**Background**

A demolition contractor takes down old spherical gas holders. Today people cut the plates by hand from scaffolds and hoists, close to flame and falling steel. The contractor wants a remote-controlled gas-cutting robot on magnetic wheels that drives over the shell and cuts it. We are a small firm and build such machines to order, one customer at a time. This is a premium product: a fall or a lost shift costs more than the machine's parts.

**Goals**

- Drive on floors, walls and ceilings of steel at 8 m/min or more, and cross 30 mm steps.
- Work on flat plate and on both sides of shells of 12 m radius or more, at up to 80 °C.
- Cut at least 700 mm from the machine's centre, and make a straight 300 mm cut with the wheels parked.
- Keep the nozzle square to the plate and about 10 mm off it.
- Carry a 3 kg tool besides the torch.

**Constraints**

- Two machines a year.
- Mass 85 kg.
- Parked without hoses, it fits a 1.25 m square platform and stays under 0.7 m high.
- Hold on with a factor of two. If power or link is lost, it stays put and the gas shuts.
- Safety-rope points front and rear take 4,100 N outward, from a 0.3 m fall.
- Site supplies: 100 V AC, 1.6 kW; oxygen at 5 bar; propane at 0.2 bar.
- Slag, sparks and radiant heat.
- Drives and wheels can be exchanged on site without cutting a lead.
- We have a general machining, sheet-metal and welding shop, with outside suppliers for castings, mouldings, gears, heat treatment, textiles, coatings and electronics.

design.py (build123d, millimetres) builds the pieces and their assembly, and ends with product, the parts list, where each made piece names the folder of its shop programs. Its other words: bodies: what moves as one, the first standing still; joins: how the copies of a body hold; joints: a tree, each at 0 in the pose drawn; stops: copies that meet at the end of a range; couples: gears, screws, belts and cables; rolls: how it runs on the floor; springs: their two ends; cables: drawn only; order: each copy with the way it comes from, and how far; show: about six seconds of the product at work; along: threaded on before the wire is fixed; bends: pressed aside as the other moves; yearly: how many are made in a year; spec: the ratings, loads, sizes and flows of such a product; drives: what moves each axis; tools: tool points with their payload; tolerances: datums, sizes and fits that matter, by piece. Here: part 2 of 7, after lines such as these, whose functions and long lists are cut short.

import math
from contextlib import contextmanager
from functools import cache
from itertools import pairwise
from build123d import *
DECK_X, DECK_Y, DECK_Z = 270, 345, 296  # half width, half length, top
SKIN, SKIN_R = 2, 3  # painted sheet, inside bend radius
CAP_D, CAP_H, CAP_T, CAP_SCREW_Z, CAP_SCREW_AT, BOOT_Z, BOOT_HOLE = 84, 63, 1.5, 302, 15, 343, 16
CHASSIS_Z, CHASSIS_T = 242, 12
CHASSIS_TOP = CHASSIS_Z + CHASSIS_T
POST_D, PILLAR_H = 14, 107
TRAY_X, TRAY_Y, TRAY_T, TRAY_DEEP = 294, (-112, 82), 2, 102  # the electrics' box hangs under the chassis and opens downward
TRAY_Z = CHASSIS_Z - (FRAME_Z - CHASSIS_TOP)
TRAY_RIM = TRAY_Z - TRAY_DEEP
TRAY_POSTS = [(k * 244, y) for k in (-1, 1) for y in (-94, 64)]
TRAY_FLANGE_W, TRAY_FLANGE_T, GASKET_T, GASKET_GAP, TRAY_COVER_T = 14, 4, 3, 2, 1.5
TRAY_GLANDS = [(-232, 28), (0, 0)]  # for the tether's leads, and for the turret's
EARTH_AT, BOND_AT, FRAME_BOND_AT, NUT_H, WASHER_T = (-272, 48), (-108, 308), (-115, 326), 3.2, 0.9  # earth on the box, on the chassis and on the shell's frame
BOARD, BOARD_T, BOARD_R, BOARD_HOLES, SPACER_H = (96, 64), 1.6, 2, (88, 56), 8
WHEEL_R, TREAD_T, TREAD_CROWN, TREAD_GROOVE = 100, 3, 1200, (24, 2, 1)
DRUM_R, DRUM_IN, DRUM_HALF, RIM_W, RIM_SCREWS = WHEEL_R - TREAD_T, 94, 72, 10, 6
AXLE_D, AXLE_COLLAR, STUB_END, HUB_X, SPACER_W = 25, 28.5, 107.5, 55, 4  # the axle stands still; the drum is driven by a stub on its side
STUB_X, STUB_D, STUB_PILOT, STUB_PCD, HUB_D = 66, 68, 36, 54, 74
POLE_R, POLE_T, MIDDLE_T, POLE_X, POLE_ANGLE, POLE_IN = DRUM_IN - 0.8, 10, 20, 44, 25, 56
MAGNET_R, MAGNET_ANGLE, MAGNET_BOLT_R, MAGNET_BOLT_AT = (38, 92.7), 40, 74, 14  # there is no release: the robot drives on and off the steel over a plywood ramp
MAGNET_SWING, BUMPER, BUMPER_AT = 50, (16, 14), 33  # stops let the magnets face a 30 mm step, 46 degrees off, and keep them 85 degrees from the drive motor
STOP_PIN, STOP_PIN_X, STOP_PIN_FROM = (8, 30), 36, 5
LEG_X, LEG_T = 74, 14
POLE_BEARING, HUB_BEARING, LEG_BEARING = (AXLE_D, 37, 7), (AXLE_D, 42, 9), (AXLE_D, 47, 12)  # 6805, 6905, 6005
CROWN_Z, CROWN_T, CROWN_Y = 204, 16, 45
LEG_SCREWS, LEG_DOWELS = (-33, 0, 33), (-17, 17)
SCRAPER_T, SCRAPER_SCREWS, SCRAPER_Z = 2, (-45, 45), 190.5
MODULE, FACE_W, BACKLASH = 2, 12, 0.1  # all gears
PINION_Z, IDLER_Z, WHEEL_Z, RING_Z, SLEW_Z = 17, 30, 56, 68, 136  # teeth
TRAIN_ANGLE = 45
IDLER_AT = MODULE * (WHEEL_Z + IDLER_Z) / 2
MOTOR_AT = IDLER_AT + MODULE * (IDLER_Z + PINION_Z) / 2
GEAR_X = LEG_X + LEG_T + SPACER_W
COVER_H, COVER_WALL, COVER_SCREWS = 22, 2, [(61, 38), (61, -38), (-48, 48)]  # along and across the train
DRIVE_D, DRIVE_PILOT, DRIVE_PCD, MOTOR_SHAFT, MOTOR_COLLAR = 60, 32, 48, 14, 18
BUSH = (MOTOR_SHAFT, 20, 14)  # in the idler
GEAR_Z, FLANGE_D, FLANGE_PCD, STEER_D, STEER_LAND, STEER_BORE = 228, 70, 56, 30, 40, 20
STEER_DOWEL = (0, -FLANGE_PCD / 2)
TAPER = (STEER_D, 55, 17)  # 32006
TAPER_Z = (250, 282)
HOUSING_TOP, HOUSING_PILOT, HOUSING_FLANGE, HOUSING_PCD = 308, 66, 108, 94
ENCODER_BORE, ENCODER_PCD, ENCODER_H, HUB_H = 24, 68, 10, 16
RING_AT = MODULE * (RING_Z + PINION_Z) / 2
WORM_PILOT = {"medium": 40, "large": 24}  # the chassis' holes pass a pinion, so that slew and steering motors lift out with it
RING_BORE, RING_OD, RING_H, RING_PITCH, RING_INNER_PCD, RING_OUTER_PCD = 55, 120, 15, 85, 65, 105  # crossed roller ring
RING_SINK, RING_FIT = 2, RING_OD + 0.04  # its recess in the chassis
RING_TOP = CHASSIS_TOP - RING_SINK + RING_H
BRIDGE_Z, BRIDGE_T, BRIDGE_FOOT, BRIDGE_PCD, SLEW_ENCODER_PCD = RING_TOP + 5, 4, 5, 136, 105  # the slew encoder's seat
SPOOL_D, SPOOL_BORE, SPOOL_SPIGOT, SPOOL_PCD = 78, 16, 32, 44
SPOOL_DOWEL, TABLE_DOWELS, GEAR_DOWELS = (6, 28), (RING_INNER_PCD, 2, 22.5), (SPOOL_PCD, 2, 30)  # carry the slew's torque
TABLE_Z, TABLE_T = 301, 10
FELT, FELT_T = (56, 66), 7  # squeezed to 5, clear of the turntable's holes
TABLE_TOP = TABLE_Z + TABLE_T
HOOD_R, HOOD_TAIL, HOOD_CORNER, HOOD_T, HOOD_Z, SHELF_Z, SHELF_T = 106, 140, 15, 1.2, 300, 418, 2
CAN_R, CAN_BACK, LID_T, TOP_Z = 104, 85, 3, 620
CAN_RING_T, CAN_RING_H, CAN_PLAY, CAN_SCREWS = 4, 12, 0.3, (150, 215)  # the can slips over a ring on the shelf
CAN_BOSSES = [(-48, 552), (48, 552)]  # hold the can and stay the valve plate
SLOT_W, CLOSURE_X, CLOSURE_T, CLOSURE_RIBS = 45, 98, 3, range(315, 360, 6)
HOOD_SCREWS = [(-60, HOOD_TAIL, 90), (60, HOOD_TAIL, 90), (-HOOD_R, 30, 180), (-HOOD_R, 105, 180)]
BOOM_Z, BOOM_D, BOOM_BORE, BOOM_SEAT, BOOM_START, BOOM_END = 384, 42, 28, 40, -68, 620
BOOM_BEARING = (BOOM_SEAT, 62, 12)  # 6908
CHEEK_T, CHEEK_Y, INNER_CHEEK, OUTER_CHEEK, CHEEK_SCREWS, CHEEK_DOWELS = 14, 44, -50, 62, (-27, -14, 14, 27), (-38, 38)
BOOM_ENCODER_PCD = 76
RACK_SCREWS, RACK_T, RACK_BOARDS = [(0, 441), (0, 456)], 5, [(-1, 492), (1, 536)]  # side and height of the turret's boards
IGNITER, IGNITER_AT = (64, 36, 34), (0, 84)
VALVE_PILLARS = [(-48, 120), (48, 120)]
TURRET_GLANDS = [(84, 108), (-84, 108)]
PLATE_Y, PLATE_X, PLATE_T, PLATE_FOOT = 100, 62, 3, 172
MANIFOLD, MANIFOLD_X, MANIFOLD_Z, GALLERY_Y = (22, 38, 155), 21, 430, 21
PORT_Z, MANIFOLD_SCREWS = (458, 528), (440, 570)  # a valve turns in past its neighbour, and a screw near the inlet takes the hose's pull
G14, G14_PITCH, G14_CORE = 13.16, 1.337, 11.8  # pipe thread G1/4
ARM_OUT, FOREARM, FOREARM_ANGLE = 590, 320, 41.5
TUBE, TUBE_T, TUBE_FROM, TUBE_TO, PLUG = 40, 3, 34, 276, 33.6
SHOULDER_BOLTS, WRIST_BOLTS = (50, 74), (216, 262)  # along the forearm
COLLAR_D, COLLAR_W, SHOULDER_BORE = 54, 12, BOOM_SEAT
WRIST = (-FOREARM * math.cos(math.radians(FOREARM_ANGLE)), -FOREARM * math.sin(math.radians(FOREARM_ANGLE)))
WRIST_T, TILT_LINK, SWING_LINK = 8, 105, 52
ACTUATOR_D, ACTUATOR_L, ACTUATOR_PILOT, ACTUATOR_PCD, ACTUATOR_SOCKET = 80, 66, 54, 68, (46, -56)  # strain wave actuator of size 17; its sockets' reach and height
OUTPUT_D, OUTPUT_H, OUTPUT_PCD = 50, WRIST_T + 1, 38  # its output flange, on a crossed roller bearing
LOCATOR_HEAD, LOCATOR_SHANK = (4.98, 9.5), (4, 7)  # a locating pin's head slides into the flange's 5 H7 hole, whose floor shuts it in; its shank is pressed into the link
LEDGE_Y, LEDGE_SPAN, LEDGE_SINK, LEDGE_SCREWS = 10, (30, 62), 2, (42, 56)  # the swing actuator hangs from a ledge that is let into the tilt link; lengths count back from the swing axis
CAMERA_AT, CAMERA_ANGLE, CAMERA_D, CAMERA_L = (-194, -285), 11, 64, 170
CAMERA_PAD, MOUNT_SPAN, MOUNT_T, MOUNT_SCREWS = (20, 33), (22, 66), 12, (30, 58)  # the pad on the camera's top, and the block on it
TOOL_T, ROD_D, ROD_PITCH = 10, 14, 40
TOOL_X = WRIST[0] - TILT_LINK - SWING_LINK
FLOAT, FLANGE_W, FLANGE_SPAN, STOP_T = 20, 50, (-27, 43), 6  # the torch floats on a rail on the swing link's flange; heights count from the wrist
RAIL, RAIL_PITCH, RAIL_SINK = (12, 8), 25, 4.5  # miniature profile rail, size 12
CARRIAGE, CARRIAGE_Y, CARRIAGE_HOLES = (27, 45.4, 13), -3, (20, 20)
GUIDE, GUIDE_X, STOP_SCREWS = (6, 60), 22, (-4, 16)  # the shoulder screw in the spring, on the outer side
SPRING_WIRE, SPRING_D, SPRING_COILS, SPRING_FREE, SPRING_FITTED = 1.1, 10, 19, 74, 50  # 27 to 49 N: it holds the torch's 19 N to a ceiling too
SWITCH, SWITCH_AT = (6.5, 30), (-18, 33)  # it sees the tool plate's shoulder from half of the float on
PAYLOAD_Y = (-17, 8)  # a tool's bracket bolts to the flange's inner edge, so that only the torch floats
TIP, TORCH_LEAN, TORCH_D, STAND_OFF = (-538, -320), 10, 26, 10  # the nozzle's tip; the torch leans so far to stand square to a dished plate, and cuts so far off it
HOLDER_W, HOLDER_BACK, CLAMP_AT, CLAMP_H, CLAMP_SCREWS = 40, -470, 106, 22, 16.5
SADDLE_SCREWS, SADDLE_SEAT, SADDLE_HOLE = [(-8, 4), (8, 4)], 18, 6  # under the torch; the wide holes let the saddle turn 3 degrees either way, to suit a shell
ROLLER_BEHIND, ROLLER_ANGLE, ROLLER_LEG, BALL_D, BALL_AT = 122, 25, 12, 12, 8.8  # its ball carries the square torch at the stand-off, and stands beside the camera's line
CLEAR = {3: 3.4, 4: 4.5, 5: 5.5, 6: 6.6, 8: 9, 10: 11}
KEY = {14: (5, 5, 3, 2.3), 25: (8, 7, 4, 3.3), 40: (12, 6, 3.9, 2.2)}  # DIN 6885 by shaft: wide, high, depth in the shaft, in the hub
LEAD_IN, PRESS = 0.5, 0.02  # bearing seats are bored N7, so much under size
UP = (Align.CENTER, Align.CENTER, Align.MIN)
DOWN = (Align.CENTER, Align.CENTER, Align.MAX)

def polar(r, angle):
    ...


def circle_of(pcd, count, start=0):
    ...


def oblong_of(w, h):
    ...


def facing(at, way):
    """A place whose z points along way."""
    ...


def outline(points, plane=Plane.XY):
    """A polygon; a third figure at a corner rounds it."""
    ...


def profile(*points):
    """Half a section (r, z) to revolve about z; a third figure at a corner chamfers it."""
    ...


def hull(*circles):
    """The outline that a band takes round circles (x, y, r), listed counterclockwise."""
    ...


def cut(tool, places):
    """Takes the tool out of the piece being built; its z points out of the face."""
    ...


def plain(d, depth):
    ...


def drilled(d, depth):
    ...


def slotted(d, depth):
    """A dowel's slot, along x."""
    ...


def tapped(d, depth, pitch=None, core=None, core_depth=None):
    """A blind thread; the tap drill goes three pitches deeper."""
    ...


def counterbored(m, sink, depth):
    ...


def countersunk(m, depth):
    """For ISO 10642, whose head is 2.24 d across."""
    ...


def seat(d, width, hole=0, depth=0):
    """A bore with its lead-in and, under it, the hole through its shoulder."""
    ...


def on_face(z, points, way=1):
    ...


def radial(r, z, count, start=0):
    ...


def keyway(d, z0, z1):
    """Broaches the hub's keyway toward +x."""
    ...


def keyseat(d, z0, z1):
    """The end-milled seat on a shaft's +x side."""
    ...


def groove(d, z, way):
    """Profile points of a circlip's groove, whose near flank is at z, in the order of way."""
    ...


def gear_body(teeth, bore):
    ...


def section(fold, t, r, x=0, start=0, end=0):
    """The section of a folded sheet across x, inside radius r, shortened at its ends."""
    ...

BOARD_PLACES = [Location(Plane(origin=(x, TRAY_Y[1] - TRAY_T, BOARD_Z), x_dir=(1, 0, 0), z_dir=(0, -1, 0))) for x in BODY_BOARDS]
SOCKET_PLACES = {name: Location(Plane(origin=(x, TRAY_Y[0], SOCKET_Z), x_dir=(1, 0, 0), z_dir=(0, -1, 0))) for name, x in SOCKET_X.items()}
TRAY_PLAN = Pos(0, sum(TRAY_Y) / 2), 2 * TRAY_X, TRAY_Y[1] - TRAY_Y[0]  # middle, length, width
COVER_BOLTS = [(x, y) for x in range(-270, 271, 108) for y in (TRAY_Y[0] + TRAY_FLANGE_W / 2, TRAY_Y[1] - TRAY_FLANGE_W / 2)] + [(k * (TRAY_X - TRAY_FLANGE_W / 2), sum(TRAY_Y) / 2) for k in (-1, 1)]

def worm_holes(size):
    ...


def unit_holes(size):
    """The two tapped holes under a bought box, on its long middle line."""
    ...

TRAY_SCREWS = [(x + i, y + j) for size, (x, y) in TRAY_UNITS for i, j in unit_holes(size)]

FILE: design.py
def make_deck_cap():
    """Spun; z = 0 is its rim, half a millimetre over the deck."""
    r, h, rim = CAP_D / 2, CAP_H - 0.5, DECK_Z + 0.5
    with BuildPart() as cap:
        revolve(outline([(r, 0), (r, h, 3 + CAP_T), (0, h), (0, h - CAP_T), (r - CAP_T, h - CAP_T, 3), (r - CAP_T, 0)], Plane.XZ), Axis.Z)
        cut(plain(CLEAR[4], 4), radial(r, CAP_SCREW_Z - rim, 3, CAP_SCREW_AT))
        cut(plain(BOOT_HOLE, 5), radial(r, BOOT_Z - rim, 1))
    return cap.part


def make_tray():  # top, front and rear of the electrics' box; the units hang from its top, which sheds their heat
    with BuildPart() as tray:
        extrude(section([(TRAY_Y[1], TRAY_RIM), (TRAY_Y[1], TRAY_Z), (TRAY_Y[0], TRAY_Z), (TRAY_Y[0], TRAY_RIM)], TRAY_T, SKIN_R), TRAY_X, both=True)
        cut(plain(CLEAR[4], TRAY_T), on_face(TRAY_Z, [*TRAY_POSTS, *TRAY_SCREWS, EARTH_AT]))
        cut(plain(20.4, TRAY_T), on_face(TRAY_Z, TRAY_GLANDS) + list(SOCKET_PLACES.values()))  # M20
        cut(plain(CLEAR[3], TRAY_T), [place * p for place in BOARD_PLACES for p in on_face(0, oblong_of(*BOARD_HOLES))])
    return tray.part


def make_tray_end():  # y is its height over the floor
    y0, y1, top = TRAY_Y[0] + TRAY_T + 0.1, TRAY_Y[1] - TRAY_T - 0.1, TRAY_Z - TRAY_T
    with BuildPart() as end:
        extrude(outline([(y0, TRAY_RIM), (y1, TRAY_RIM), (y1, top, SKIN_R), (y0, top, SKIN_R)]), TRAY_T, dir=(0, 0, 1))
    return end.part


def tray_rim(t, hole, rim=TRAY_FLANGE_W):
    """The box's plan with the cover's holes, as a frame so wide."""
    middle, length, width = TRAY_PLAN
    with BuildPart() as sheet:
        with BuildSketch():
            with Locations(middle):
                RectangleRounded(length, width, 1)
                if rim:
                    RectangleRounded(length - 2 * rim, width - 2 * rim, 6, mode=Mode.SUBTRACT)
        extrude(amount=t)
        cut(plain(hole, t), on_face(t, COVER_BOLTS))
    return sheet.part


def make_tray_flange():
    return tray_rim(TRAY_FLANGE_T, 4)


def make_tray_gasket():  # squeezed by a third
    return tray_rim(GASKET_T, CLEAR[4])


def make_tray_cover():
    return tray_rim(TRAY_COVER_T, CLEAR[4], None)


def make_encoder_bridge():  # centres the slew encoder on the slew ring's outside
    bore, foot, lip = RING_FIT / 2, CHASSIS_TOP + BRIDGE_FOOT, SPOOL_D / 2 + 5
    wall, rim = RING_OD / 2 + BRIDGE_T, BRIDGE_PCD / 2 + 5
    with BuildPart() as bridge:
        revolve(profile((bore, CHASSIS_TOP, LEAD_IN), (rim, CHASSIS_TOP), (rim, foot, LEAD_IN), (wall, foot), (wall, BRIDGE_Z, LEAD_IN), (lip, BRIDGE_Z), (lip, BRIDGE_Z - BRIDGE_T), (bore, BRIDGE_Z - BRIDGE_T)), Axis.Z)
        cut(plain(CLEAR[4], BRIDGE_FOOT), on_face(foot, circle_of(BRIDGE_PCD, 3)))
        cut(plain(3, BRIDGE_T), on_face(BRIDGE_Z, circle_of(SLEW_ENCODER_PCD, 2, 22.5)))
    return bridge.part


def make_board():
    with BuildPart() as board:
        with BuildSketch():
            RectangleRounded(*BOARD, BOARD_R)
            with Locations(*oblong_of(*BOARD_HOLES)):
                Circle(3.2 / 2, mode=Mode.SUBTRACT)
        extrude(amount=BOARD_T)
    return board.part


make_motor_board = make_output_board = make_board


# ================================================================ wheel module: z along the axle, x toward the drive motor, y up
def train(along, across=0):
    """A place on the drive leg, by the line of the gear train."""
    return tuple(Vector(polar(along, TRAIN_ANGLE)) + Vector(polar(across, TRAIN_ANGLE + 90)))[:2]


LEG_BOLT_Y = CROWN_Z + CROWN_T / 2 - WHEEL_R
LEG_TOP = CROWN_Z + CROWN_T - WHEEL_R
MAGNET_BOLTS = [polar(MAGNET_BOLT_R, -90 + k * MAGNET_BOLT_AT) for k in (-1, 1)]
DRIVE_SCREWS = [train(MOTOR_AT + i, j) for i, j in circle_of(DRIVE_PCD, 4, 45)]
COVER_PLACES = [train(*p) for p in COVER_SCREWS]
RIM_PLACES = [p for k in (-1, 1) for p in radial(DRUM_R, k * (DRUM_HALF - RIM_W / 2), RIM_SCREWS)]
STUB_SCREWS, STUB_DOWELS = circle_of(STUB_PCD, 6), circle_of(STUB_PCD, 2, 90)
STOP_ANGLE = MAGNET_SWING + math.degrees(math.asin((BUMPER[0] + STOP_PIN[0]) / 2 / BUMPER_AT))  # of each pin, from the top
STOP_PLACES = [radial(STOP_PIN_FROM, STOP_PIN_X, 1, 90 + k * STOP_ANGLE)[0] for k in (-1, 1)]


def make_drum():
    """Non-magnetic; its bare ends take the screws."""
    with BuildPart() as drum:
        revolve(profile((DRUM_IN, -DRUM_HALF, LEAD_IN), (DRUM_R, -DRUM_HALF, LEAD_IN), (DRUM_R, DRUM_HALF, LEAD_IN), (DRUM_IN, DRUM_HALF, LEAD_IN)), Axis.Z)
        cut(countersunk(3, 4), RIM_PLACES)
    return drum.part


def make_tread():
    """Vulcanised onto the drum in one piece, and crowned, so that a curved plate never meets its edge."""
    half, (groove_at, wide, deep) = DRUM_HALF - RIM_W, TREAD_GROOVE
    with BuildPart() as tread:
        with BuildSketch(Plane.XZ):
            with Locations(Pos(WHEEL_R - TREAD_CROWN, 0) * Rot(0, 0, 180)):
                Circle(TREAD_CROWN)
            with Locations((DRUM_R, 0)):
                Rectangle(2 * TREAD_T, 2 * half, align=(Align.MIN, Align.CENTER), mode=Mode.INTERSECT)
            with Locations(*[(WHEEL_R - deep, k * groove_at) for k in (-1, 1)]):
                Rectangle(2 * deep, wide, align=(Align.MIN, Align.CENTER), mode=Mode.SUBTRACT)
        revolve(axis=Axis.Z)
    return tread.part


def make_wheel_side():
    """Runs on the axle; the recess of the one on the drive's side takes the stub."""
    r, rim, web = DRUM_IN - 0.08, DRUM_HALF - RIM_W, DRUM_HALF - 3
    bore, shoulder, recess, hub = (HUB_BEARING[1] - PRESS) / 2, HUB_X + HUB_BEARING[2], STUB_D / 2 + 0.5, HUB_D / 2
    with BuildPart() as side:
        revolve(profile((bore, HUB_X, LEAD_IN), (hub - 5, HUB_X), (hub, rim), (hub, web), (r - 13, web), (r - 13, rim), (r, rim, LEAD_IN), (r, DRUM_HALF, LEAD_IN), (recess, DRUM_HALF, LEAD_IN), (recess, STUB_X),
                        (STUB_PILOT / 2, STUB_X, 0.3), (STUB_PILOT / 2, shoulder), (bore, shoulder)), Axis.Z)
        cut(plain(5, STUB_X - HUB_X), on_face(STUB_X, STUB_SCREWS + STUB_DOWELS))
        cut(tapped(3, 9), radial(r, DRUM_HALF - RIM_W / 2, RIM_SCREWS))
    return side.part


def make_axle():
    """Keyed in the idle leg; it carries the magnets, the two pins that stop their swing, and the drum."""
    r, collar, outer, end = AXLE_D / 2, AXLE_COLLAR / 2, LEG_X + LEG_T, HUB_X + HUB_BEARING[2]
    with BuildPart() as axle:
        revolve(profile((0, -outer - 4), (r, -outer - 4, LEAD_IN), *groove(AXLE_D, -outer, -1)[::-1], (r, -POLE_X), (collar, -POLE_X), (collar, POLE_X), (r, POLE_X), (r, end, LEAD_IN), (0, end)), Axis.Z)
        add(keyseat(AXLE_D, -outer - 12, FACE_W + KEY[AXLE_D][0] / 2 - outer), rotation=(0, 0, 180), mode=Mode.SUBTRACT)
        cut(drilled(STOP_PIN[0], collar - STOP_PIN_FROM + 1), [p * Pos(0, 0, collar - STOP_PIN_FROM) for p in STOP_PLACES])
    return axle.part


def make_drive_stub():
    """Screwed and dowelled to a wheel side; it runs in the drive leg and carries the wheel's gear."""
    r, pilot, shoulder = AXLE_D / 2, STUB_PILOT / 2 - 0.02, LEG_X + LEG_T - LEG_BEARING[2]
    with BuildPart() as stub:
        revolve(profile((0, STUB_X - 1.5), (pilot, STUB_X - 1.5, 0.3), (pilot, STUB_X), (STUB_D / 2, STUB_X, LEAD_IN), (STUB_D / 2, DRUM_HALF), (r + 2, DRUM_HALF), (r + 2, shoulder), (r, shoulder),
                        *groove(AXLE_D, GEAR_X + FACE_W, 1), (r, STUB_END, LEAD_IN), (0, STUB_END)), Axis.Z)
        add(keyseat(AXLE_D, GEAR_X - 4, STUB_END + 8), mode=Mode.SUBTRACT)
        cut(countersunk(5, DRUM_HALF - STUB_X), on_face(DRUM_HALF, STUB_SCREWS))
        cut(plain(5, DRUM_HALF - STUB_X), on_face(DRUM_HALF, STUB_DOWELS))
    return stub.part


def make_axle_spacer():
    with BuildPart() as spacer:
        revolve(profile((AXLE_D / 2 + 0.1, 0), (AXLE_D / 2 + 2, 0), (AXLE_D / 2 + 2, SPACER_W), (AXLE_D / 2 + 0.1, SPACER_W)), Axis.Z)
    return spacer.part


def segment(inner, outer, angle):
    """A ring's segment that hangs toward -y, with the two bolt holes."""
    with BuildSketch() as sketch:
        with BuildLine():
            for r in (inner, outer):
                CenterArc((0, 0), r, -90 - angle, 2 * angle)
            for k in (-1, 1):
                Line(polar(inner, -90 + k * angle), polar(outer, -90 + k * angle))
        make_face()
        fillet(sketch.vertices(), 2)
        with Locations(*MAGNET_BOLTS):
            Circle(CLEAR[6] / 2, mode=Mode.SUBTRACT)
    return sketch.sketch


def make_middle_pole():
    with BuildPart() as pole:
        extrude(segment(POLE_IN, POLE_R, POLE_ANGLE), MIDDLE_T / 2, both=True)
    return pole.part


def make_outer_pole():
    """Hangs the magnets from the axle, and its ear takes the stops' bumper; z = 0 is its face on the magnet."""
    with BuildPart() as pole:
        with BuildSketch() as plate:
            add(segment(POLE_IN, POLE_R, POLE_ANGLE))
            add(hull((0, 0, 25), (0, BUMPER_AT, 7)))
            Rectangle(26, POLE_IN + 6, align=(Align.CENTER, Align.MAX))
            fillet([v for v in plate.vertices() if abs(abs(v.X) - 13) < 0.01], 5)
        extrude(amount=POLE_T)
        cut(seat(POLE_BEARING[1] - PRESS, POLE_BEARING[2], 33, POLE_T), on_face(0, [(0, 0)], -1))
        cut(plain(5, POLE_T), on_face(POLE_T, [(0, BUMPER_AT)]))
    return pole.part


def make_magnet():
    with BuildPart() as magnet:
        extrude(segment(*MAGNET_R, MAGNET_ANGLE), POLE_X - MIDDLE_T / 2, dir=(0, 0, 1))
    return magnet.part


def leg_features():
    """What both legs have; z = 0 is the face toward the wheel."""
    cut(counterbored(6, 6.5, LEG_T), on_face(LEG_T, [(x, LEG_BOLT_Y) for x in LEG_SCREWS]))
    cut(plain(5, LEG_T), on_face(LEG_T, [(x, LEG_BOLT_Y) for x in LEG_DOWELS]))


def make_idle_leg():
    with BuildPart() as leg:
        extrude(hull((0, 0, 25), (CROWN_Y - 5, LEG_TOP - 5, 5), (5 - CROWN_Y, LEG_TOP - 5, 5)), LEG_T, dir=(0, 0, 1))
        extrude(hull((0, 42, 17), (18, 86, 10), (-18, 86, 10)), LEG_T, dir=(0, 0, 1), mode=Mode.SUBTRACT)
        leg_features()
        cut(seat(AXLE_D, LEG_T), on_face(0, [(0, 0)], -1))
        keyway(AXLE_D, 0, LEG_T)
    return leg.part


COVER_PLAN = [(0, 0, MODULE * (WHEEL_Z + 2) / 2 + 2 + COVER_WALL), (MOTOR_AT, 0, MODULE * (PINION_Z + 2) / 2 + 2 + COVER_WALL), (*COVER_SCREWS[2], 6)]


def make_drive_leg():
    with BuildPart() as leg:
        extrude(hull(COVER_PLAN[0], (*train(MOTOR_AT), DRIVE_D / 2), (5 - CROWN_Y, LEG_TOP - 5, 5), (*COVER_PLACES[2], COVER_PLAN[2][2])), LEG_T, dir=(0, 0, 1))
        with BuildSketch():
            with Locations((-18, 79)):
                RectangleRounded(48, 34, 12)
        extrude(amount=LEG_T, mode=Mode.SUBTRACT)
        with BuildSketch():  # a lightening pocket, on the wheel's side
            SlotArc(CenterArc((0, 0), 43, 200, 190, mode=Mode.PRIVATE), 22)
        extrude(amount=LEG_T - 4, mode=Mode.SUBTRACT)
        leg_features()
        cut(seat(LEG_BEARING[1] - PRESS, LEG_BEARING[2], 41, LEG_T), on_face(LEG_T, [(0, 0)]))
        cut(plain(DRIVE_PILOT, LEG_T), on_face(LEG_T, [train(MOTOR_AT)]))
        cut(counterbored(5, 5.5, LEG_T), on_face(LEG_T, DRIVE_SCREWS))
        cut(seat(MOTOR_SHAFT, LEG_T), on_face(LEG_T, [train(IDLER_AT)]))
        cut(plain(4, LEG_T), on_face(LEG_T, COVER_PLACES))
    return leg.part


def make_gear_cover():
    """x runs along the gear train."""
    with BuildPart() as cover:
        extrude(hull(*COVER_PLAN), COVER_H, dir=(0, 0, 1))
        with BuildSketch():
            for along, teeth in ((0, WHEEL_Z), (IDLER_AT, IDLER_Z), (MOTOR_AT, PINION_Z)):
                with Locations((along, 0)):
                    Circle(MODULE * (teeth + 2) / 2 + 2)
        extrude(amount=COVER_H - COVER_WALL, mode=Mode.SUBTRACT)
        cut(counterbored(4, 5, COVER_H), on_face(COVER_H, COVER_SCREWS))
    return cover.part


def make_wheel_gear():
    with BuildPart() as gear:
        gear_body(WHEEL_Z, AXLE_D)
        cut(plain(24, FACE_W), on_face(FACE_W, circle_of(68, 6, 30)))
        keyway(AXLE_D, 0, FACE_W)
    return gear.part


def make_idler():
    with BuildPart() as gear:
        gear_body(IDLER_Z, BUSH[1])
    return gear.part


def make_pinion():
    with BuildPart() as gear:
        gear_body(PINION_Z, MOTOR_SHAFT)
        keyway(MOTOR_SHAFT, 0, FACE_W)
    return gear.part


IDLER_COLLAR = SPACER_W - (BUSH[2] - FACE_W) / 2 - 0.1
IDLER_CLIP = IDLER_COLLAR + BUSH[2] + 0.2


def make_idler_pin():
    """z = 0 is its shoulder on the leg."""
    r, collar = MOTOR_SHAFT / 2, BUSH[1] / 2 + 1
    journal = [(min(x, r - 0.02), z) for x, z in groove(MOTOR_SHAFT, IDLER_CLIP, 1)]
    with BuildPart() as pin:
        revolve(profile((0, 1 - LEG_T), (r + 0.02, 1 - LEG_T, LEAD_IN), (r + 0.02, 0), (collar, 0), (collar, IDLER_COLLAR), (r - 0.02, IDLER_COLLAR), *journal, (r - 0.02, IDLER_CLIP + 2.5, LEAD_IN), (0, IDLER_CLIP + 2.5)), Axis.Z)
    return pin.part


# ---- steering: z upright, at its height over the floor
def make_crown():
    top = CROWN_Z + CROWN_T
    ends = lambda ys: [facing((k * LEG_X, y, top - CROWN_T / 2), (k, 0, 0)) for k in (-1, 1) for y in ys]
    with BuildPart() as crown:
        with Locations((0, 0, CROWN_Z)):
            Box(2 * LEG_X, 2 * CROWN_Y, CROWN_T, align=UP)
        cut(seat(FLANGE_D, 2), on_face(top, [(0, 0)]))
        with BuildSketch(Plane.XY.offset(CROWN_Z + 3)):  # the drive's leads come down the shaft and leave by this channel
            SlotCenterPoint((0, CROWN_Y / 2 + 5), (0, 0), 14)
        extrude(amount=CROWN_T, mode=Mode.SUBTRACT)
        cut(plain(6, CROWN_T), on_face(top, circle_of(FLANGE_PCD, 6)))
        cut(plain(5, CROWN_T), on_face(top, [STEER_DOWEL]))
        cut(tapped(6, 16), ends(LEG_SCREWS))
        cut(drilled(5, 12), ends(LEG_DOWELS))
        cut(tapped(4, 8), [facing((x, k * CROWN_Y, top - CROWN_T / 2), (0, k, 0)) for k in (-1, 1) for x in SCRAPER_SCREWS])
    return crown.part


def make_scraper():
    """Wipes slag off the tread from a millimetre away; brass, so that the magnets leave it alone. y is its height over the floor."""
    top = CROWN_Z + CROWN_T - 1
    with BuildPart() as blade:
        extrude(outline([(-64, SCRAPER_Z, 1), (64, SCRAPER_Z, 1), (64, top, 3), (20, top, 3), (20, CROWN_Z + 1, 3), (-20, CROWN_Z + 1, 3), (-20, top, 3), (-64, top, 3)]), SCRAPER_T, dir=(0, 0, 1))
        cut(plain(CLEAR[4], SCRAPER_T), on_face(SCRAPER_T, [(x, CROWN_Z + CROWN_T / 2) for x in SCRAPER_SCREWS]))
    return blade.part


STEER_THREAD = (TAPER_Z[1] + TAPER[2] - 1, HOUSING_TOP - 1)  # M30 x 1.5 for the KM6 nut


def make_steering_shaft():
    foot, r, top = CROWN_Z + CROWN_T - 2, STEER_D / 2, HOUSING_TOP + HUB_H
    with BuildPart() as shaft:
        revolve(profile((STEER_BORE / 2, foot, 2), (FLANGE_D / 2 - 0.02, foot, LEAD_IN), (FLANGE_D / 2 - 0.02, GEAR_Z), (STEER_LAND / 2 - 0.01, GEAR_Z), (STEER_LAND / 2 - 0.01, TAPER_Z[0], 1), (r, TAPER_Z[0]), (r, STEER_THREAD[1], 1),
                        (ENCODER_BORE / 2, STEER_THREAD[1]), (ENCODER_BORE / 2, top, LEAD_IN), (STEER_BORE / 2, top, LEAD_IN)), Axis.Z)
        cut(plain(CLEAR[6], GEAR_Z - foot), on_face(GEAR_Z, circle_of(FLANGE_PCD, 6)))
        cut(plain(5, GEAR_Z - foot), on_face(GEAR_Z, [STEER_DOWEL]))
    return shaft.part


def ring_gear():
    with BuildPart() as gear:
        gear_body(RING_Z, STEER_LAND)
        cut(plain(24, FACE_W), on_face(FACE_W, circle_of(93, 6, 30)))
    return gear.part


def make_steering_gear():
    with BuildPart() as gear:
        add(ring_gear())
        cut(counterbored(6, 6.5, FACE_W), on_face(FACE_W, circle_of(FLANGE_PCD, 6)))
        cut(plain(5, FACE_W), on_face(FACE_W, [STEER_DOWEL]))
    return gear.part


def make_lift_gear():
    with BuildPart() as gear:
        add(ring_gear())
        keyway(BOOM_SEAT, 0, FACE_W)
    return gear.part


def make_steering_housing():
    bore, r, flange = TAPER[1] / 2 - PRESS, CAP_D / 2 - CAP_T - 0.2, CHASSIS_TOP + 8
    with BuildPart() as housing:
        revolve(profile((bore, CHASSIS_Z, 1), (HOUSING_PILOT / 2 - 0.02, CHASSIS_Z, LEAD_IN), (HOUSING_PILOT / 2 - 0.02, CHASSIS_TOP), (HOUSING_FLANGE / 2, CHASSIS_TOP), (HOUSING_FLANGE / 2, flange, LEAD_IN), (r, flange), (r, HOUSING_TOP, 1),
                        (bore, HOUSING_TOP, 1), (bore, TAPER_Z[1]), (bore - 3, TAPER_Z[1]), (bore - 3, TAPER_Z[0] + TAPER[2]), (bore, TAPER_Z[0] + TAPER[2])), Axis.Z)
        cut(plain(CLEAR[5], 8), on_face(flange, circle_of(HOUSING_PCD, 6, 30)))
        cut(tapped(3, 8), on_face(HOUSING_TOP, circle_of(ENCODER_PCD, 2, 110)))
        cut(tapped(4, 8), radial(r, CAP_SCREW_Z, 3, CAP_SCREW_AT))
    return housing.part


# ================================================================ turret
HOOD_PLACES = [Pos(x, y, TABLE_Z + TABLE_T / 2) * Rot(0, 0, angle) * Rot(0, 90, 0) for x, y, angle in HOOD_SCREWS]
CLOSURE_PLACES = [facing((CLOSURE_X, y, TABLE_Z + TABLE_T / 2), (1, 0, 0)) for y in (-12, 12)]
CHEEK_BOLTS = [(x + CHEEK_T / 2, y) for x in (INNER_CHEEK, OUTER_CHEEK) for y in CHEEK_SCREWS]
CHEEK_PINS = [(x + CHEEK_T / 2, y) for x in (INNER_CHEEK, OUTER_CHEEK) for y in CHEEK_DOWELS]
IGNITER_SCREWS = [(IGNITER_AT[0] + i, IGNITER_AT[1] + j) for i, j in unit_holes(IGNITER)]
RACK_HOLES = [(side, i, z + j) for side, z in RACK_BOARDS for i, j in oblong_of(*BOARD_HOLES[::-side])]  # the outer board stands on end, so that its plugs clear the can

def make_spool():  # joins turntable, slew ring and slew gear, and leads the turret's cables down
    ring_top, gear_top, neck = RING_TOP, GEAR_Z + FACE_W, RING_BORE / 2 - 0.01
    with BuildPart() as spool:
        revolve(profile((SPOOL_BORE / 2, GEAR_Z, 2), (SPOOL_SPIGOT / 2 - 0.01, GEAR_Z, LEAD_IN), (SPOOL_SPIGOT / 2 - 0.01, gear_top), (neck, gear_top, LEAD_IN), (neck, ring_top),
                        (SPOOL_D / 2 - 0.01, ring_top), (SPOOL_D / 2 - 0.01, TABLE_Z, LEAD_IN), (SPOOL_SPIGOT / 2 - 0.01, TABLE_Z), (SPOOL_SPIGOT / 2 - 0.01, TABLE_Z + 5, LEAD_IN), (SPOOL_BORE / 2, TABLE_Z + 5, 2)), Axis.Z)
        cut(plain(CLEAR[5], TABLE_Z - ring_top), on_face(TABLE_Z, circle_of(RING_INNER_PCD, 8)))
        cut(tapped(5, 15), on_face(gear_top, circle_of(SPOOL_PCD, 6), -1))
        cut(drilled(SPOOL_DOWEL[0], 20), on_face(gear_top, circle_of(*GEAR_DOWELS), -1) + on_face(TABLE_Z, circle_of(*TABLE_DOWELS)))
    return spool.part


def make_slew_gear():
    with BuildPart() as gear:
        gear_body(SLEW_Z, SPOOL_SPIGOT)
        with BuildSketch():
            with PolarLocations(0, 6):
                add(hull((50, 0, 14), (*polar(108, -19), 14), (*polar(88, 0), 34), (*polar(108, 19), 14)))
        extrude(amount=FACE_W, mode=Mode.SUBTRACT)
        cut(plain(CLEAR[5], FACE_W), on_face(FACE_W, circle_of(SPOOL_PCD, 6)))
        cut(plain(SPOOL_DOWEL[0], FACE_W), on_face(FACE_W, circle_of(*GEAR_DOWELS)))
    return gear.part


def make_slew_seal():
    with BuildPart() as seal:
        with BuildSketch():
            Circle(FELT[1])
            Circle(FELT[0], mode=Mode.SUBTRACT)
        extrude(amount=FELT_T)
    return seal.part


def drum_plan(inset):
    """Round in front, with a square tail."""
    r, tail = HOOD_R - inset, HOOD_TAIL - inset
    with BuildSketch() as plan:
        with BuildLine():
            CenterArc((0, 0), r, 180, 180)
            FilletPolyline((r, 0), (r, tail), (-r, tail), (-r, 0), radius=HOOD_CORNER - inset)
        make_face()
    return plan.sketch


def can_plan(r, back):
    with BuildSketch() as plan:
        Circle(r)
        with Locations((0, back)):
            Rectangle(2 * r, r, align=(Align.CENTER, Align.MIN), mode=Mode.SUBTRACT)
    return plan.sketch


def make_turntable():
    with BuildPart() as table:
        with BuildSketch(Plane.XY.offset(TABLE_Z)):
            with Locations((-0.3, 0.3)):  # the hood is drawn against the two sides that have its screws
                add(drum_plan(HOOD_T + 0.4))
            with Locations((CLOSURE_X + 10, 0)):
                RectangleRounded(20, SLOT_W + 19, 5, mode=Mode.SUBTRACT)
        extrude(amount=TABLE_T)
        with BuildSketch(Plane.XY.offset(TABLE_TOP)):  # pockets
            add(hull((-46, -66, 12), (0, -64, 30), (46, -66, 12), (0, -60, 16)))
            with Locations((-76, 78), (76, 78)):
                RectangleRounded(36, 56, 10)
        extrude(amount=-TABLE_T + 3, mode=Mode.SUBTRACT)
        cut(seat(SPOOL_SPIGOT, TABLE_T), on_face(TABLE_Z, [(0, 0)], -1))
        cut(counterbored(5, 5.2, TABLE_T), on_face(TABLE_TOP, circle_of(RING_INNER_PCD, 8, 22.5)))
        cut(plain(SPOOL_DOWEL[0], TABLE_T), [Rot(0, 0, 22.5) * p for p in on_face(TABLE_TOP, circle_of(*TABLE_DOWELS))])
        cut(counterbored(5, 5.2, TABLE_T), on_face(TABLE_Z, CHEEK_BOLTS + VALVE_PILLARS, -1))
        cut(counterbored(4, 4.5, TABLE_T), on_face(TABLE_Z, IGNITER_SCREWS, -1))
        cut(drilled(5, 7), on_face(TABLE_TOP, CHEEK_PINS[::2]))
        cut(slotted(5, 7), [Pos(x, y, TABLE_TOP) * Rot(0, 0, 90) for x, y in CHEEK_PINS[1::2]])
        cut(tapped(4, 9), [p * Pos(0, 0, -HOOD_T - 0.1) for p in HOOD_PLACES] + CLOSURE_PLACES)
    return table.part


def cheek(*crest):  # origin on the boom's axis, y up, the bearing's seat on the face z = CHEEK_T
    foot = TABLE_TOP - BOOM_Z
    with BuildPart() as plate:
        extrude(outline([(-CHEEK_Y, foot), (CHEEK_Y, foot), (CHEEK_Y, 30), *crest, *((-x, *rest) for x, *rest in crest[::-1]), (-CHEEK_Y, 30)]), CHEEK_T, dir=(0, 0, 1))
        cut(seat(BOOM_BEARING[1] - PRESS, BOOM_BEARING[2], 56, CHEEK_T), on_face(CHEEK_T, [(0, 0)]))
        cut(tapped(5, 13), [facing((x, foot, CHEEK_T / 2), (0, -1, 0)) for x in CHEEK_SCREWS])
        cut(drilled(5, 7), [facing((x, foot, CHEEK_T / 2), (0, -1, 0)) for x in CHEEK_DOWELS])
    return plate.part


def make_inner_cheek():
    with BuildPart() as plate:
        add(cheek((33, RING_AT + 33, 6)))
        cut(seat(WORM_PILOT["large"], CHEEK_T), on_face(0, [(0, RING_AT)], -1))
        cut(plain(6, CHEEK_T), on_face(CHEEK_T, [(x, y + RING_AT) for x, y in worm_holes("large")]))
    return plate.part


def make_outer_cheek():
    with BuildPart() as plate:
        add(cheek((13, 50, 8), (13, 80, 6)))  # narrow, so that a key reaches the lift motor's screws
        cut(plain(3, CHEEK_T), on_face(CHEEK_T, circle_of(BOOM_ENCODER_PCD, 2)))
        cut(plain(CLEAR[5], CHEEK_T), on_face(CHEEK_T, [(y, z - BOOM_Z) for y, z in RACK_SCREWS]))
    return plate.part


def make_board_rack():  # y is its height over the floor
    with BuildPart() as rack:
        extrude(outline([(-38, 432, 4), (38, 432, 4), (51, 456), (51, 528), (36, 588, 4), (-36, 588, 4), (-51, 528), (-51, 456)]), RACK_T, dir=(0, 0, 1))
        with BuildSketch():
            with Locations((0, 522)):
                RectangleRounded(44, 102, 10)
        extrude(amount=RACK_T, mode=Mode.SUBTRACT)
        cut(plain(5, RACK_T), on_face(RACK_T, RACK_SCREWS))
        cut(plain(3, RACK_T), on_face(RACK_T, [p[1:] for p in RACK_HOLES]))
    return rack.part


def make_boom():
    """z runs along it from the turret's axis."""
    gear, seat_r, shoulder = INNER_CHEEK - 2, BOOM_SEAT / 2 - 0.015, OUTER_CHEEK + CHEEK_T
    gear_r, step = BOOM_SEAT / 2 - 0.04, ARM_OUT - PLUG / 2 - COLLAR_W
    clip = [(min(r, gear_r), z) for r, z in groove(BOOM_SEAT, gear - FACE_W, -1)[::-1]]
    with BuildPart() as boom:
        revolve(profile((BOOM_BORE / 2, BOOM_START - 1), (gear_r, BOOM_START - 1, LEAD_IN), *clip, (gear_r, gear), (seat_r, gear + 1), (seat_r, shoulder), (BOOM_D / 2, shoulder), (BOOM_D / 2, step),
                        (seat_r, step), (seat_r, BOOM_END, LEAD_IN), (BOOM_BORE / 2, BOOM_END)), Axis.Z)
        add(keyseat(BOOM_SEAT, BOOM_START - 10, gear + 6), mode=Mode.SUBTRACT)
        add(keyseat(BOOM_SEAT, ARM_OUT - 16, ARM_OUT + 16), mode=Mode.SUBTRACT)
    return boom.part


def make_boom_collar():
    with BuildPart() as collar:
        revolve(profile((SHOULDER_BORE / 2, 0, LEAD_IN), (COLLAR_D / 2, 0, 1), (COLLAR_D / 2, COLLAR_W, 1), (SHOULDER_BORE / 2, COLLAR_W, LEAD_IN)), Axis.Z)
        cut(plain(6, 9), radial(COLLAR_D / 2, COLLAR_W / 2, 1))
    return collar.part


def make_slot_closure():
    """y is its height over the floor."""
    with BuildPart() as closure:
        with BuildSketch():
            with Locations((0, TABLE_Z)):
                Rectangle(SLOT_W + 5, BOOM_Z - TABLE_Z - 6, align=(Align.CENTER, Align.MIN))
            with Locations((0, BOOM_Z)):
                Circle(BOOM_D / 2 + 1, mode=Mode.SUBTRACT)
            with Locations(*[(p.position.Y, p.position.Z) for p in CLOSURE_PLACES]):
                Circle(CLEAR[4] / 2, mode=Mode.SUBTRACT)
        extrude(amount=CLOSURE_T)
        with Locations(*[(0, z, CLOSURE_T) for z in CLOSURE_RIBS]):
            Box(SLOT_W, 0.8, 0.3, align=DOWN, mode=Mode.SUBTRACT)
    return closure.part


def make_hood_drum():
    """One strip, closed by a butt weld at the tail; the slot lets the hood drop over the boom."""
    with BuildPart() as drum:
        with BuildSketch(Plane.XY.offset(HOOD_Z)):
            add(drum_plan(0))
            add(drum_plan(HOOD_T), mode=Mode.SUBTRACT)
            with Locations((0, HOOD_TAIL)):
                Rectangle(0.4, 10, mode=Mode.SUBTRACT)
        extrude(amount=SHELF_Z - HOOD_Z)
        with BuildSketch(Plane.YZ):
            SlotCenterPoint((0, HOOD_Z), (0, BOOM_Z), SLOT_W)
        extrude(amount=2 * HOOD_R, mode=Mode.SUBTRACT)
        cut(plain(CLEAR[4], HOOD_T), HOOD_PLACES)
    return drum.part


def make_hood_shelf():
    with BuildPart() as shelf:
        with BuildSketch(Plane.XY.offset(SHELF_Z)):
            add(drum_plan(0.4))
            add(can_plan(CAN_R - 7, CAN_BACK - 7), mode=Mode.SUBTRACT)
            with Locations(*VALVE_PILLARS):
                Circle(CLEAR[5] / 2, mode=Mode.SUBTRACT)
            with Locations(*TURRET_GLANDS):
                Circle(20.4 / 2, mode=Mode.SUBTRACT)  # M20 glands
        extrude(amount=SHELF_T)
    return shelf.part


CAN_PLACES = [p for angle in CAN_SCREWS for p in radial(CAN_R, SHELF_Z + SHELF_T + CAN_RING_H / 2, 1, angle)]
BOSS_PLACES = [facing((x, PLATE_Y, z), (0, 1, 0)) for x, z in CAN_BOSSES]
CAN_GAP = math.degrees(math.acos((CAN_BACK - HOOD_T) / CAN_R))  # half the angle that the flat back takes


def make_can_ring():
    inset = HOOD_T + CAN_PLAY
    with BuildPart() as ring:
        with BuildSketch(Plane.XY.offset(SHELF_Z + SHELF_T)):
            for by, corner, mode in ((inset, 8 + CAN_RING_T, Mode.ADD), (inset + CAN_RING_T, 8, Mode.SUBTRACT)):
                plan = can_plan(CAN_R - by, CAN_BACK - by).face()
                add(plan.fillet_2d(corner, plan.vertices().group_by(Axis.Y)[-1]), mode=mode)
            with Locations((0, CAN_BACK)):
                Rectangle(0.4, 20, mode=Mode.SUBTRACT)  # butt weld
        extrude(amount=CAN_RING_H)
        cut(plain(4, inset + CAN_RING_T + 1), CAN_PLACES)
    return ring.part


def make_can_boss():
    with BuildPart() as boss:
        revolve(profile((0, 0), (POST_D / 2, 0, LEAD_IN), (POST_D / 2, PLATE_Y - CAN_BACK, LEAD_IN), (0, PLATE_Y - CAN_BACK)), Axis.Z)
        cut(plain(5, PLATE_Y - CAN_BACK), on_face(PLATE_Y - CAN_BACK, [(0, 0)]))
    return boss.part


def make_can_wall():
    with BuildPart() as wall:
        with BuildSketch(Plane.XY.offset(SHELF_Z + SHELF_T)):
            Circle(CAN_R)
            Circle(CAN_R - HOOD_T, mode=Mode.SUBTRACT)
            Polygon((0, 0), polar(2 * CAN_R, 90 - CAN_GAP), polar(2 * CAN_R, 90 + CAN_GAP), align=None, mode=Mode.SUBTRACT)
        extrude(amount=TOP_Z - LID_T - SHELF_Z - SHELF_T)
        cut(plain(CLEAR[4], 2 * HOOD_T), CAN_PLACES)
    return wall.part


def make_can_back():
    with BuildPart() as back:
        Box(2 * polar(CAN_R, CAN_GAP)[1], TOP_Z - LID_T - SHELF_Z - SHELF_T, HOOD_T, align=(Align.CENTER, Align.MIN, Align.MIN))
    return back.part


def make_can_lid():
    with BuildPart() as lid:
        extrude(can_plan(HOOD_R, CAN_BACK + 2), LID_T)
        fillet(lid.edges().filter_by(Axis.Z).group_by(Axis.Y)[-1], 6)
    return lid.part


def make_valve_plate():
    floor = SHELF_Z + SHELF_T
    fold = [(PLATE_Y, TOP_Z), (PLATE_Y, floor), (PLATE_FOOT, floor)]
    with BuildPart() as plate:
        extrude(section(fold, PLATE_T, 4), PLATE_X, both=True)
        cut(plain(CLEAR[5], PLATE_T), on_face(floor + PLATE_T, VALVE_PILLARS))
        cut(plain(CLEAR[5], PLATE_T), [facing((k * MANIFOLD_X, PLATE_Y, z), (0, -1, 0)) for k in (-1, 1) for z in MANIFOLD_SCREWS])
        cut(plain(CLEAR[5], PLATE_T), [p * Pos(0, 0, PLATE_T) for p in BOSS_PLACES])
    return plate.part


def make_manifold():
    """One gallery from the G1/4 inlet on top to two G1/4 ports; y = 0 is its face on the plate."""
    w, deep, tall = MANIFOLD
    with BuildPart() as block:
        with Locations((0, 0, MANIFOLD_Z)):
            Box(w, deep, tall, align=(Align.CENTER, Align.MIN, Align.MIN))
        cut(tapped(G14, 11, G14_PITCH, G14_CORE, MANIFOLD_Z + tall - PORT_Z[0] + 7), on_face(MANIFOLD_Z + tall, [(0, GALLERY_Y)]))
        cut(tapped(G14, 10, G14_PITCH, G14_CORE, deep - GALLERY_Y - 3), [facing((0, deep, z), (0, 1, 0)) for z in PORT_Z])
        cut(tapped(5, 9), [facing((0, 0, z), (0, -1, 0)) for z in MANIFOLD_SCREWS])
    return block.part


# ================================================================ arm
FORE = Rot(0, 0, 180 + FOREARM_ANGLE)  # x along the forearm
MOUNT = Pos(*CAMERA_AT) * Rot(0, 0, CAMERA_ANGLE) * Rot(0, 90, 0)  # z toward the camera's rear, y up
TORCH = Pos(*TIP) * Rot(0, 0, -TORCH_LEAN) * Rot(-90, 0, 0)  # z up the torch, x toward the rear, y toward the turret
BALL = (TORCH * Pos(ROLLER_BEHIND, 0, BALL_D / 2 - STAND_OFF)).position
ROLLER = Pos(BALL) * Rot(0, 0, ROLLER_ANGLE) * Rot(90, 0, 0) * Pos(0, (ROLLER_LEG - HOLDER_W) / 2, -BALL_AT)  # z down the roller's leg
CASE_SCREWS = circle_of(ACTUATOR_PCD, 6, 30)
OUTPUT_DOWELS, OUTPUT_SCREWS = circle_of(OUTPUT_PCD, 2), circle_of(OUTPUT_PCD, 2, 60) + circle_of(OUTPUT_PCD, 2, 120)
MOUNT_PLACES = [facing((-TUBE / 2, CAMERA_PAD[1] + MOUNT_T / 2, z), (-1, 0, 0)) for z in MOUNT_SCREWS]  # on the motor plate's inner face
PAD_PLACES = [facing((0, CAMERA_PAD[1], z), (0, 1, 0)) for z in MOUNT_SCREWS]
LEDGE_HOLES = [(x - TILT_LINK, LEDGE_Y + WRIST_T / 2) for x in LEDGE_SCREWS]
LEDGE_EDGE = TUBE / 2 + OUTPUT_H + LEDGE_SINK
ROD_Y = [WRIST[1] + k * ROD_PITCH / 2 for k in (-1, 1)]
RAIL_SCREWS = [(0, sum(FLANGE_SPAN) / 2 + k * RAIL_PITCH) for k in (-1, 0, 1)]
TOOL_SCREWS = [(x, y + CARRIAGE_Y) for x, y in oblong_of(*CARRIAGE_HOLES)]
SWITCH_SCREW = facing((-FLANGE_W / 2, SWITCH_AT[1], -TOOL_T / 2), (-1, 0, 0))
SPRING_SEAT = FLANGE_SPAN[1] - SPRING_FITTED


def flat_of(place):
    return tuple(place.position)[:2]


def make_shoulder():  # x along the forearm
    end = SHOULDER_BOLTS[1] + 12
    with BuildPart() as block:
        with BuildSketch() as plan:
            Circle(29)
            Rectangle(TUBE_FROM, TUBE, align=(Align.MIN, Align.CENTER))
            fillet([v for v in plan.vertices() if 1 < v.X < TUBE_FROM - 1], 8)
            Rectangle(end, PLUG, align=(Align.MIN, Align.CENTER))
            chamfer(plan.vertices().group_by(Axis.X)[-1], 1)
            with Locations(*[(TUBE_FROM + 6.3, k * (TUBE - TUBE_T) / 2) for k in (-1, 1)]):
                Circle(6.5, mode=Mode.SUBTRACT)  # reliefs, so that the tube meets the shoulder
        extrude(amount=PLUG / 2, both=True)
        cut(seat(SHOULDER_BORE, PLUG), on_face(PLUG / 2, [(0, 0)]))
        keyway(BOOM_SEAT, -PLUG / 2, PLUG / 2)
        cut(plain(6, PLUG), on_face(PLUG / 2, [(x, 0) for x in SHOULDER_BOLTS]))
    return block.part


def make_forearm():
    with BuildPart() as tube:
        with BuildSketch(Plane.YZ.offset(TUBE_FROM)):
            RectangleRounded(TUBE, TUBE, 1)
            Rectangle(TUBE - 2 * TUBE_T, TUBE - 2 * TUBE_T, mode=Mode.SUBTRACT)
        extrude(amount=TUBE_TO - TUBE_FROM)
        cut(plain(CLEAR[6], TUBE), on_face(TUBE / 2, [(x, 0) for x in SHOULDER_BOLTS + WRIST_BOLTS]))
    return tube.part


def make_forearm_plug():  # takes the motor plate's screws
    with BuildPart() as plug:
        with Locations((sum(WRIST_BOLTS) / 2, 0)):
            Box(WRIST_BOLTS[1] - WRIST_BOLTS[0] + 22, PLUG - 4, PLUG)
        chamfer(plug.edges().filter_by(Axis.Z), 1)
        cut(plain(22, PLUG), on_face(PLUG / 2, [(sum(WRIST_BOLTS) / 2, 0)]))
        cut(plain(6, PLUG), on_face(PLUG / 2, [(x, 0) for x in WRIST_BOLTS]))
    return plug.part


def actuator_seat(at):
    """In a plate whose face z = 0 takes the actuator's case; the output flange stands through it."""
    cut(seat(ACTUATOR_PILOT, WRIST_T), on_face(0, [at], -1))
    cut(counterbored(4, 4.5, WRIST_T), on_face(WRIST_T, [(at[0] + x, at[1] + y) for x, y in CASE_SCREWS]))


def output_holes(top):
    cut(plain(CLEAR[5], WRIST_T), on_face(top, OUTPUT_SCREWS))
    cut(plain(LOCATOR_SHANK[0], WRIST_T), on_face(top, OUTPUT_DOWELS))


def make_motor_plate():  # on the forearm's outer side; it carries the tilt actuator, and the camera on its ear
    r, end, low, tail = ACTUATOR_D / 2, WRIST_BOLTS[0] - 14, CAMERA_PAD[1] - 3, MOUNT_SPAN[1] + 2
    hub = lambda reach, angle: flat_of(Pos(*WRIST) * Pos(*polar(reach, angle)))
    ear = lambda y, z: flat_of(MOUNT * Pos(0, y, z))
    with BuildPart() as plate:
        with BuildSketch():
            with Locations(WRIST):
                Circle(r)
            add(outline([hub(r, 118), hub(r, -90), (*ear(low, MOUNT_SPAN[0]), 20), (*ear(low, tail), 6), (*ear(low + 18, tail), 6), (*hub(r + 2, 10), 12), (*flat_of(FORE * Pos(end, 14)), 8), (*flat_of(FORE * Pos(end, -14)), 8)]))
        extrude(amount=WRIST_T)
        actuator_seat(WRIST)
        cut(plain(CLEAR[6], WRIST_T), on_face(WRIST_T, [flat_of(FORE * Pos(x, 0)) for x in WRIST_BOLTS]))
        cut(plain(CLEAR[5], WRIST_T), on_face(WRIST_T, [flat_of(MOUNT * p) for p in MOUNT_PLACES]))
    return plate.part


def make_camera_mount():  # y = 0 is the camera's axis
    with BuildPart() as mount:
        with Locations((-TUBE / 2, CAMERA_PAD[1], MOUNT_SPAN[0])):
            Box((TUBE + CAMERA_PAD[0]) / 2, MOUNT_T, MOUNT_SPAN[1] - MOUNT_SPAN[0], align=Align.MIN)
        chamfer(mount.edges().filter_by(Axis.Y), 1)
        cut(counterbored(5, 5.5, MOUNT_T), [p * Pos(0, 0, MOUNT_T) for p in PAD_PLACES])
        cut(tapped(5, 10), MOUNT_PLACES)
    return mount.part


def make_tilt_link():  # origin on the tilt axis, z = 0 its face on the actuator's output
    front, middle = LEDGE_SPAN[0] - TILT_LINK, LEDGE_Y + WRIST_T / 2
    with BuildPart() as link:
        extrude(hull((0, 0, OUTPUT_D / 2 + 1), (front + 5, middle + 6, 5), (front + 5, middle - 7, 5)), WRIST_T, dir=(0, 0, 1))
        with BuildSketch():  # the ledge's groove
            SlotCenterPoint((front, middle), (LEDGE_SPAN[1] - TILT_LINK + 1, middle), WRIST_T + 0.05)
        extrude(amount=LEDGE_SINK, mode=Mode.SUBTRACT)
        output_holes(WRIST_T)
        cut(plain(CLEAR[4], WRIST_T), on_face(WRIST_T, LEDGE_HOLES))
    return link.part


def make_swing_ledge():  # origin on the swing axis, x back to the tilt axis
    with BuildPart() as ledge:
        with BuildSketch() as plan:
            Circle(ACTUATOR_D / 2)
            add(outline([(0, -LEDGE_EDGE), (LEDGE_SPAN[1], -LEDGE_EDGE, 1), (LEDGE_SPAN[1], -8, 8), polar(ACTUATOR_D / 2, 41)]))
            fillet(plan.vertices().sort_by_distance((LEDGE_SPAN[0], -LEDGE_EDGE))[0], 6)
        extrude(amount=WRIST_T)
        actuator_seat((0, 0))
        cut(tapped(4, 11), [facing((x, -LEDGE_EDGE, WRIST_T / 2), (0, -1, 0)) for x in LEDGE_SCREWS])
    return ledge.part


def make_swing_link():  # z along the swing axis, -x toward the tool; it lies on the actuator's output, and its flange hangs in front
    back, foot = -SWING_LINK + TOOL_T, LEDGE_Y + OUTPUT_H
    flange = Location(Plane(origin=(-SWING_LINK, 0, 0), x_dir=(0, -1, 0), z_dir=(-1, 0, 0)))
    with BuildPart() as link:
        with BuildSketch(Plane.XY.offset(foot)):
            Circle(FLANGE_W / 2)
            Rectangle(-back, FLANGE_W, align=(Align.MAX, Align.CENTER))
        extrude(amount=WRIST_T)
        with Locations((back, 0, FLANGE_SPAN[0])):
            Box(TOOL_T, FLANGE_W, FLANGE_SPAN[1] - FLANGE_SPAN[0], align=(Align.MAX, Align.CENTER, Align.MIN))
        output_holes(foot + WRIST_T)
        cut(tapped(3, 6), [flange * p for p in on_face(0, RAIL_SCREWS)])
        cut(plain(SWITCH[0], TOOL_T), [flange * Pos(*SWITCH_AT)])
        cut(plain(3, 5), [flange * SWITCH_SCREW])
        cut(tapped(4, 10), [flange * facing((x, FLANGE_SPAN[1], -TOOL_T / 2), (0, 1, 0)) for x in STOP_SCREWS])
        cut(tapped(5, 10), [flange * facing((-FLANGE_W / 2, y, -TOOL_T / 2), (-1, 0, 0)) for y in PAYLOAD_Y])
    return link.part


def make_tool_plate():  # y up, z = 0 on the carriage; the spring stands on its wing, and its shoulders end the float
    rods = [(0, k * ROD_PITCH / 2) for k in (-1, 1)]
    top, shoulder, wing, side = ROD_PITCH / 2 + 8, FLANGE_SPAN[1] - FLOAT, GUIDE_X + 7, GUIDE_X - 6
    under = FLANGE_SPAN[1] - GUIDE[1]
    with BuildPart() as plate:
        extrude(outline([(side, -top, 3), (SWITCH_AT[0] - 4, -top, 6), (SWITCH_AT[0] - 4, shoulder, 1), (-9, shoulder, 1.6), (-9, top, 3), (8, top, 3), (8, shoulder, 1.6), (side, shoulder, 1), (side, SPRING_SEAT, 1.6),
                         (wing, SPRING_SEAT, 1), (wing, under, 1), (side, under, 1.6)]), TOOL_T, dir=(0, 0, 1))
        cut(counterbored(3, 5, TOOL_T), on_face(TOOL_T, TOOL_SCREWS))
        cut(counterbored(6, 6.2, TOOL_T), on_face(0, rods, -1))
        cut(plain(CLEAR[6], SPRING_SEAT - under), [facing((GUIDE_X, SPRING_SEAT, TOOL_T / 2), (0, 1, 0))])
    return plate.part


def make_float_stop():  # on top of the flange; x across, y back along the arm from the flange's face
    guide, outer, inner = -CARRIAGE[2] - TOOL_T / 2, GUIDE_X + 7, STOP_SCREWS[0] - 6
    with BuildPart() as stop:
        extrude(outline([(outer, guide - 6, 4), (10, guide - 6, 1), (10, -RAIL[1], 2), (inner, -RAIL[1], 2), (inner, TOOL_T, 2), (outer, TOOL_T, 6)]), STOP_T, dir=(0, 0, 1))
        cut(plain(CLEAR[4], STOP_T), on_face(STOP_T, [(x, TOOL_T / 2) for x in STOP_SCREWS]))
        cut(plain(5, STOP_T), on_face(STOP_T, [(GUIDE_X, guide)]))
    return stop.part


def make_float_spring():
    return make_sleeve(SPRING_D - 2 * SPRING_WIRE, SPRING_D, SPRING_FITTED)


ROD_L = round(TOOL_X - CARRIAGE[2] - TOOL_T - HOLDER_BACK)
ROD_END = TOOL_X - CARRIAGE[2] - TOOL_T - ROD_L


def make_tool_rod():
    with BuildPart() as rod:
        revolve(profile((0, 0), (ROD_D / 2, 0, LEAD_IN), (ROD_D / 2, ROD_L, LEAD_IN), (0, ROD_L)), Axis.Z)
        cut(tapped(6, 16), on_face(0, [(0, 0)], -1) + on_face(ROD_L, [(0, 0)]))
    return rod.part


HOLDER_SEAT = 12  # from the rods' ends to their screws' heads
CLAMP_PLACES = [TORCH * facing((0, k * CLAMP_SCREWS, CLAMP_AT), (-1, 0, 0)) for k in (-1, 1)]
SADDLE_PLACES = [TORCH * facing((0, y, CLAMP_AT + z), (-1, 0, 0)) for y, z in SADDLE_SCREWS]
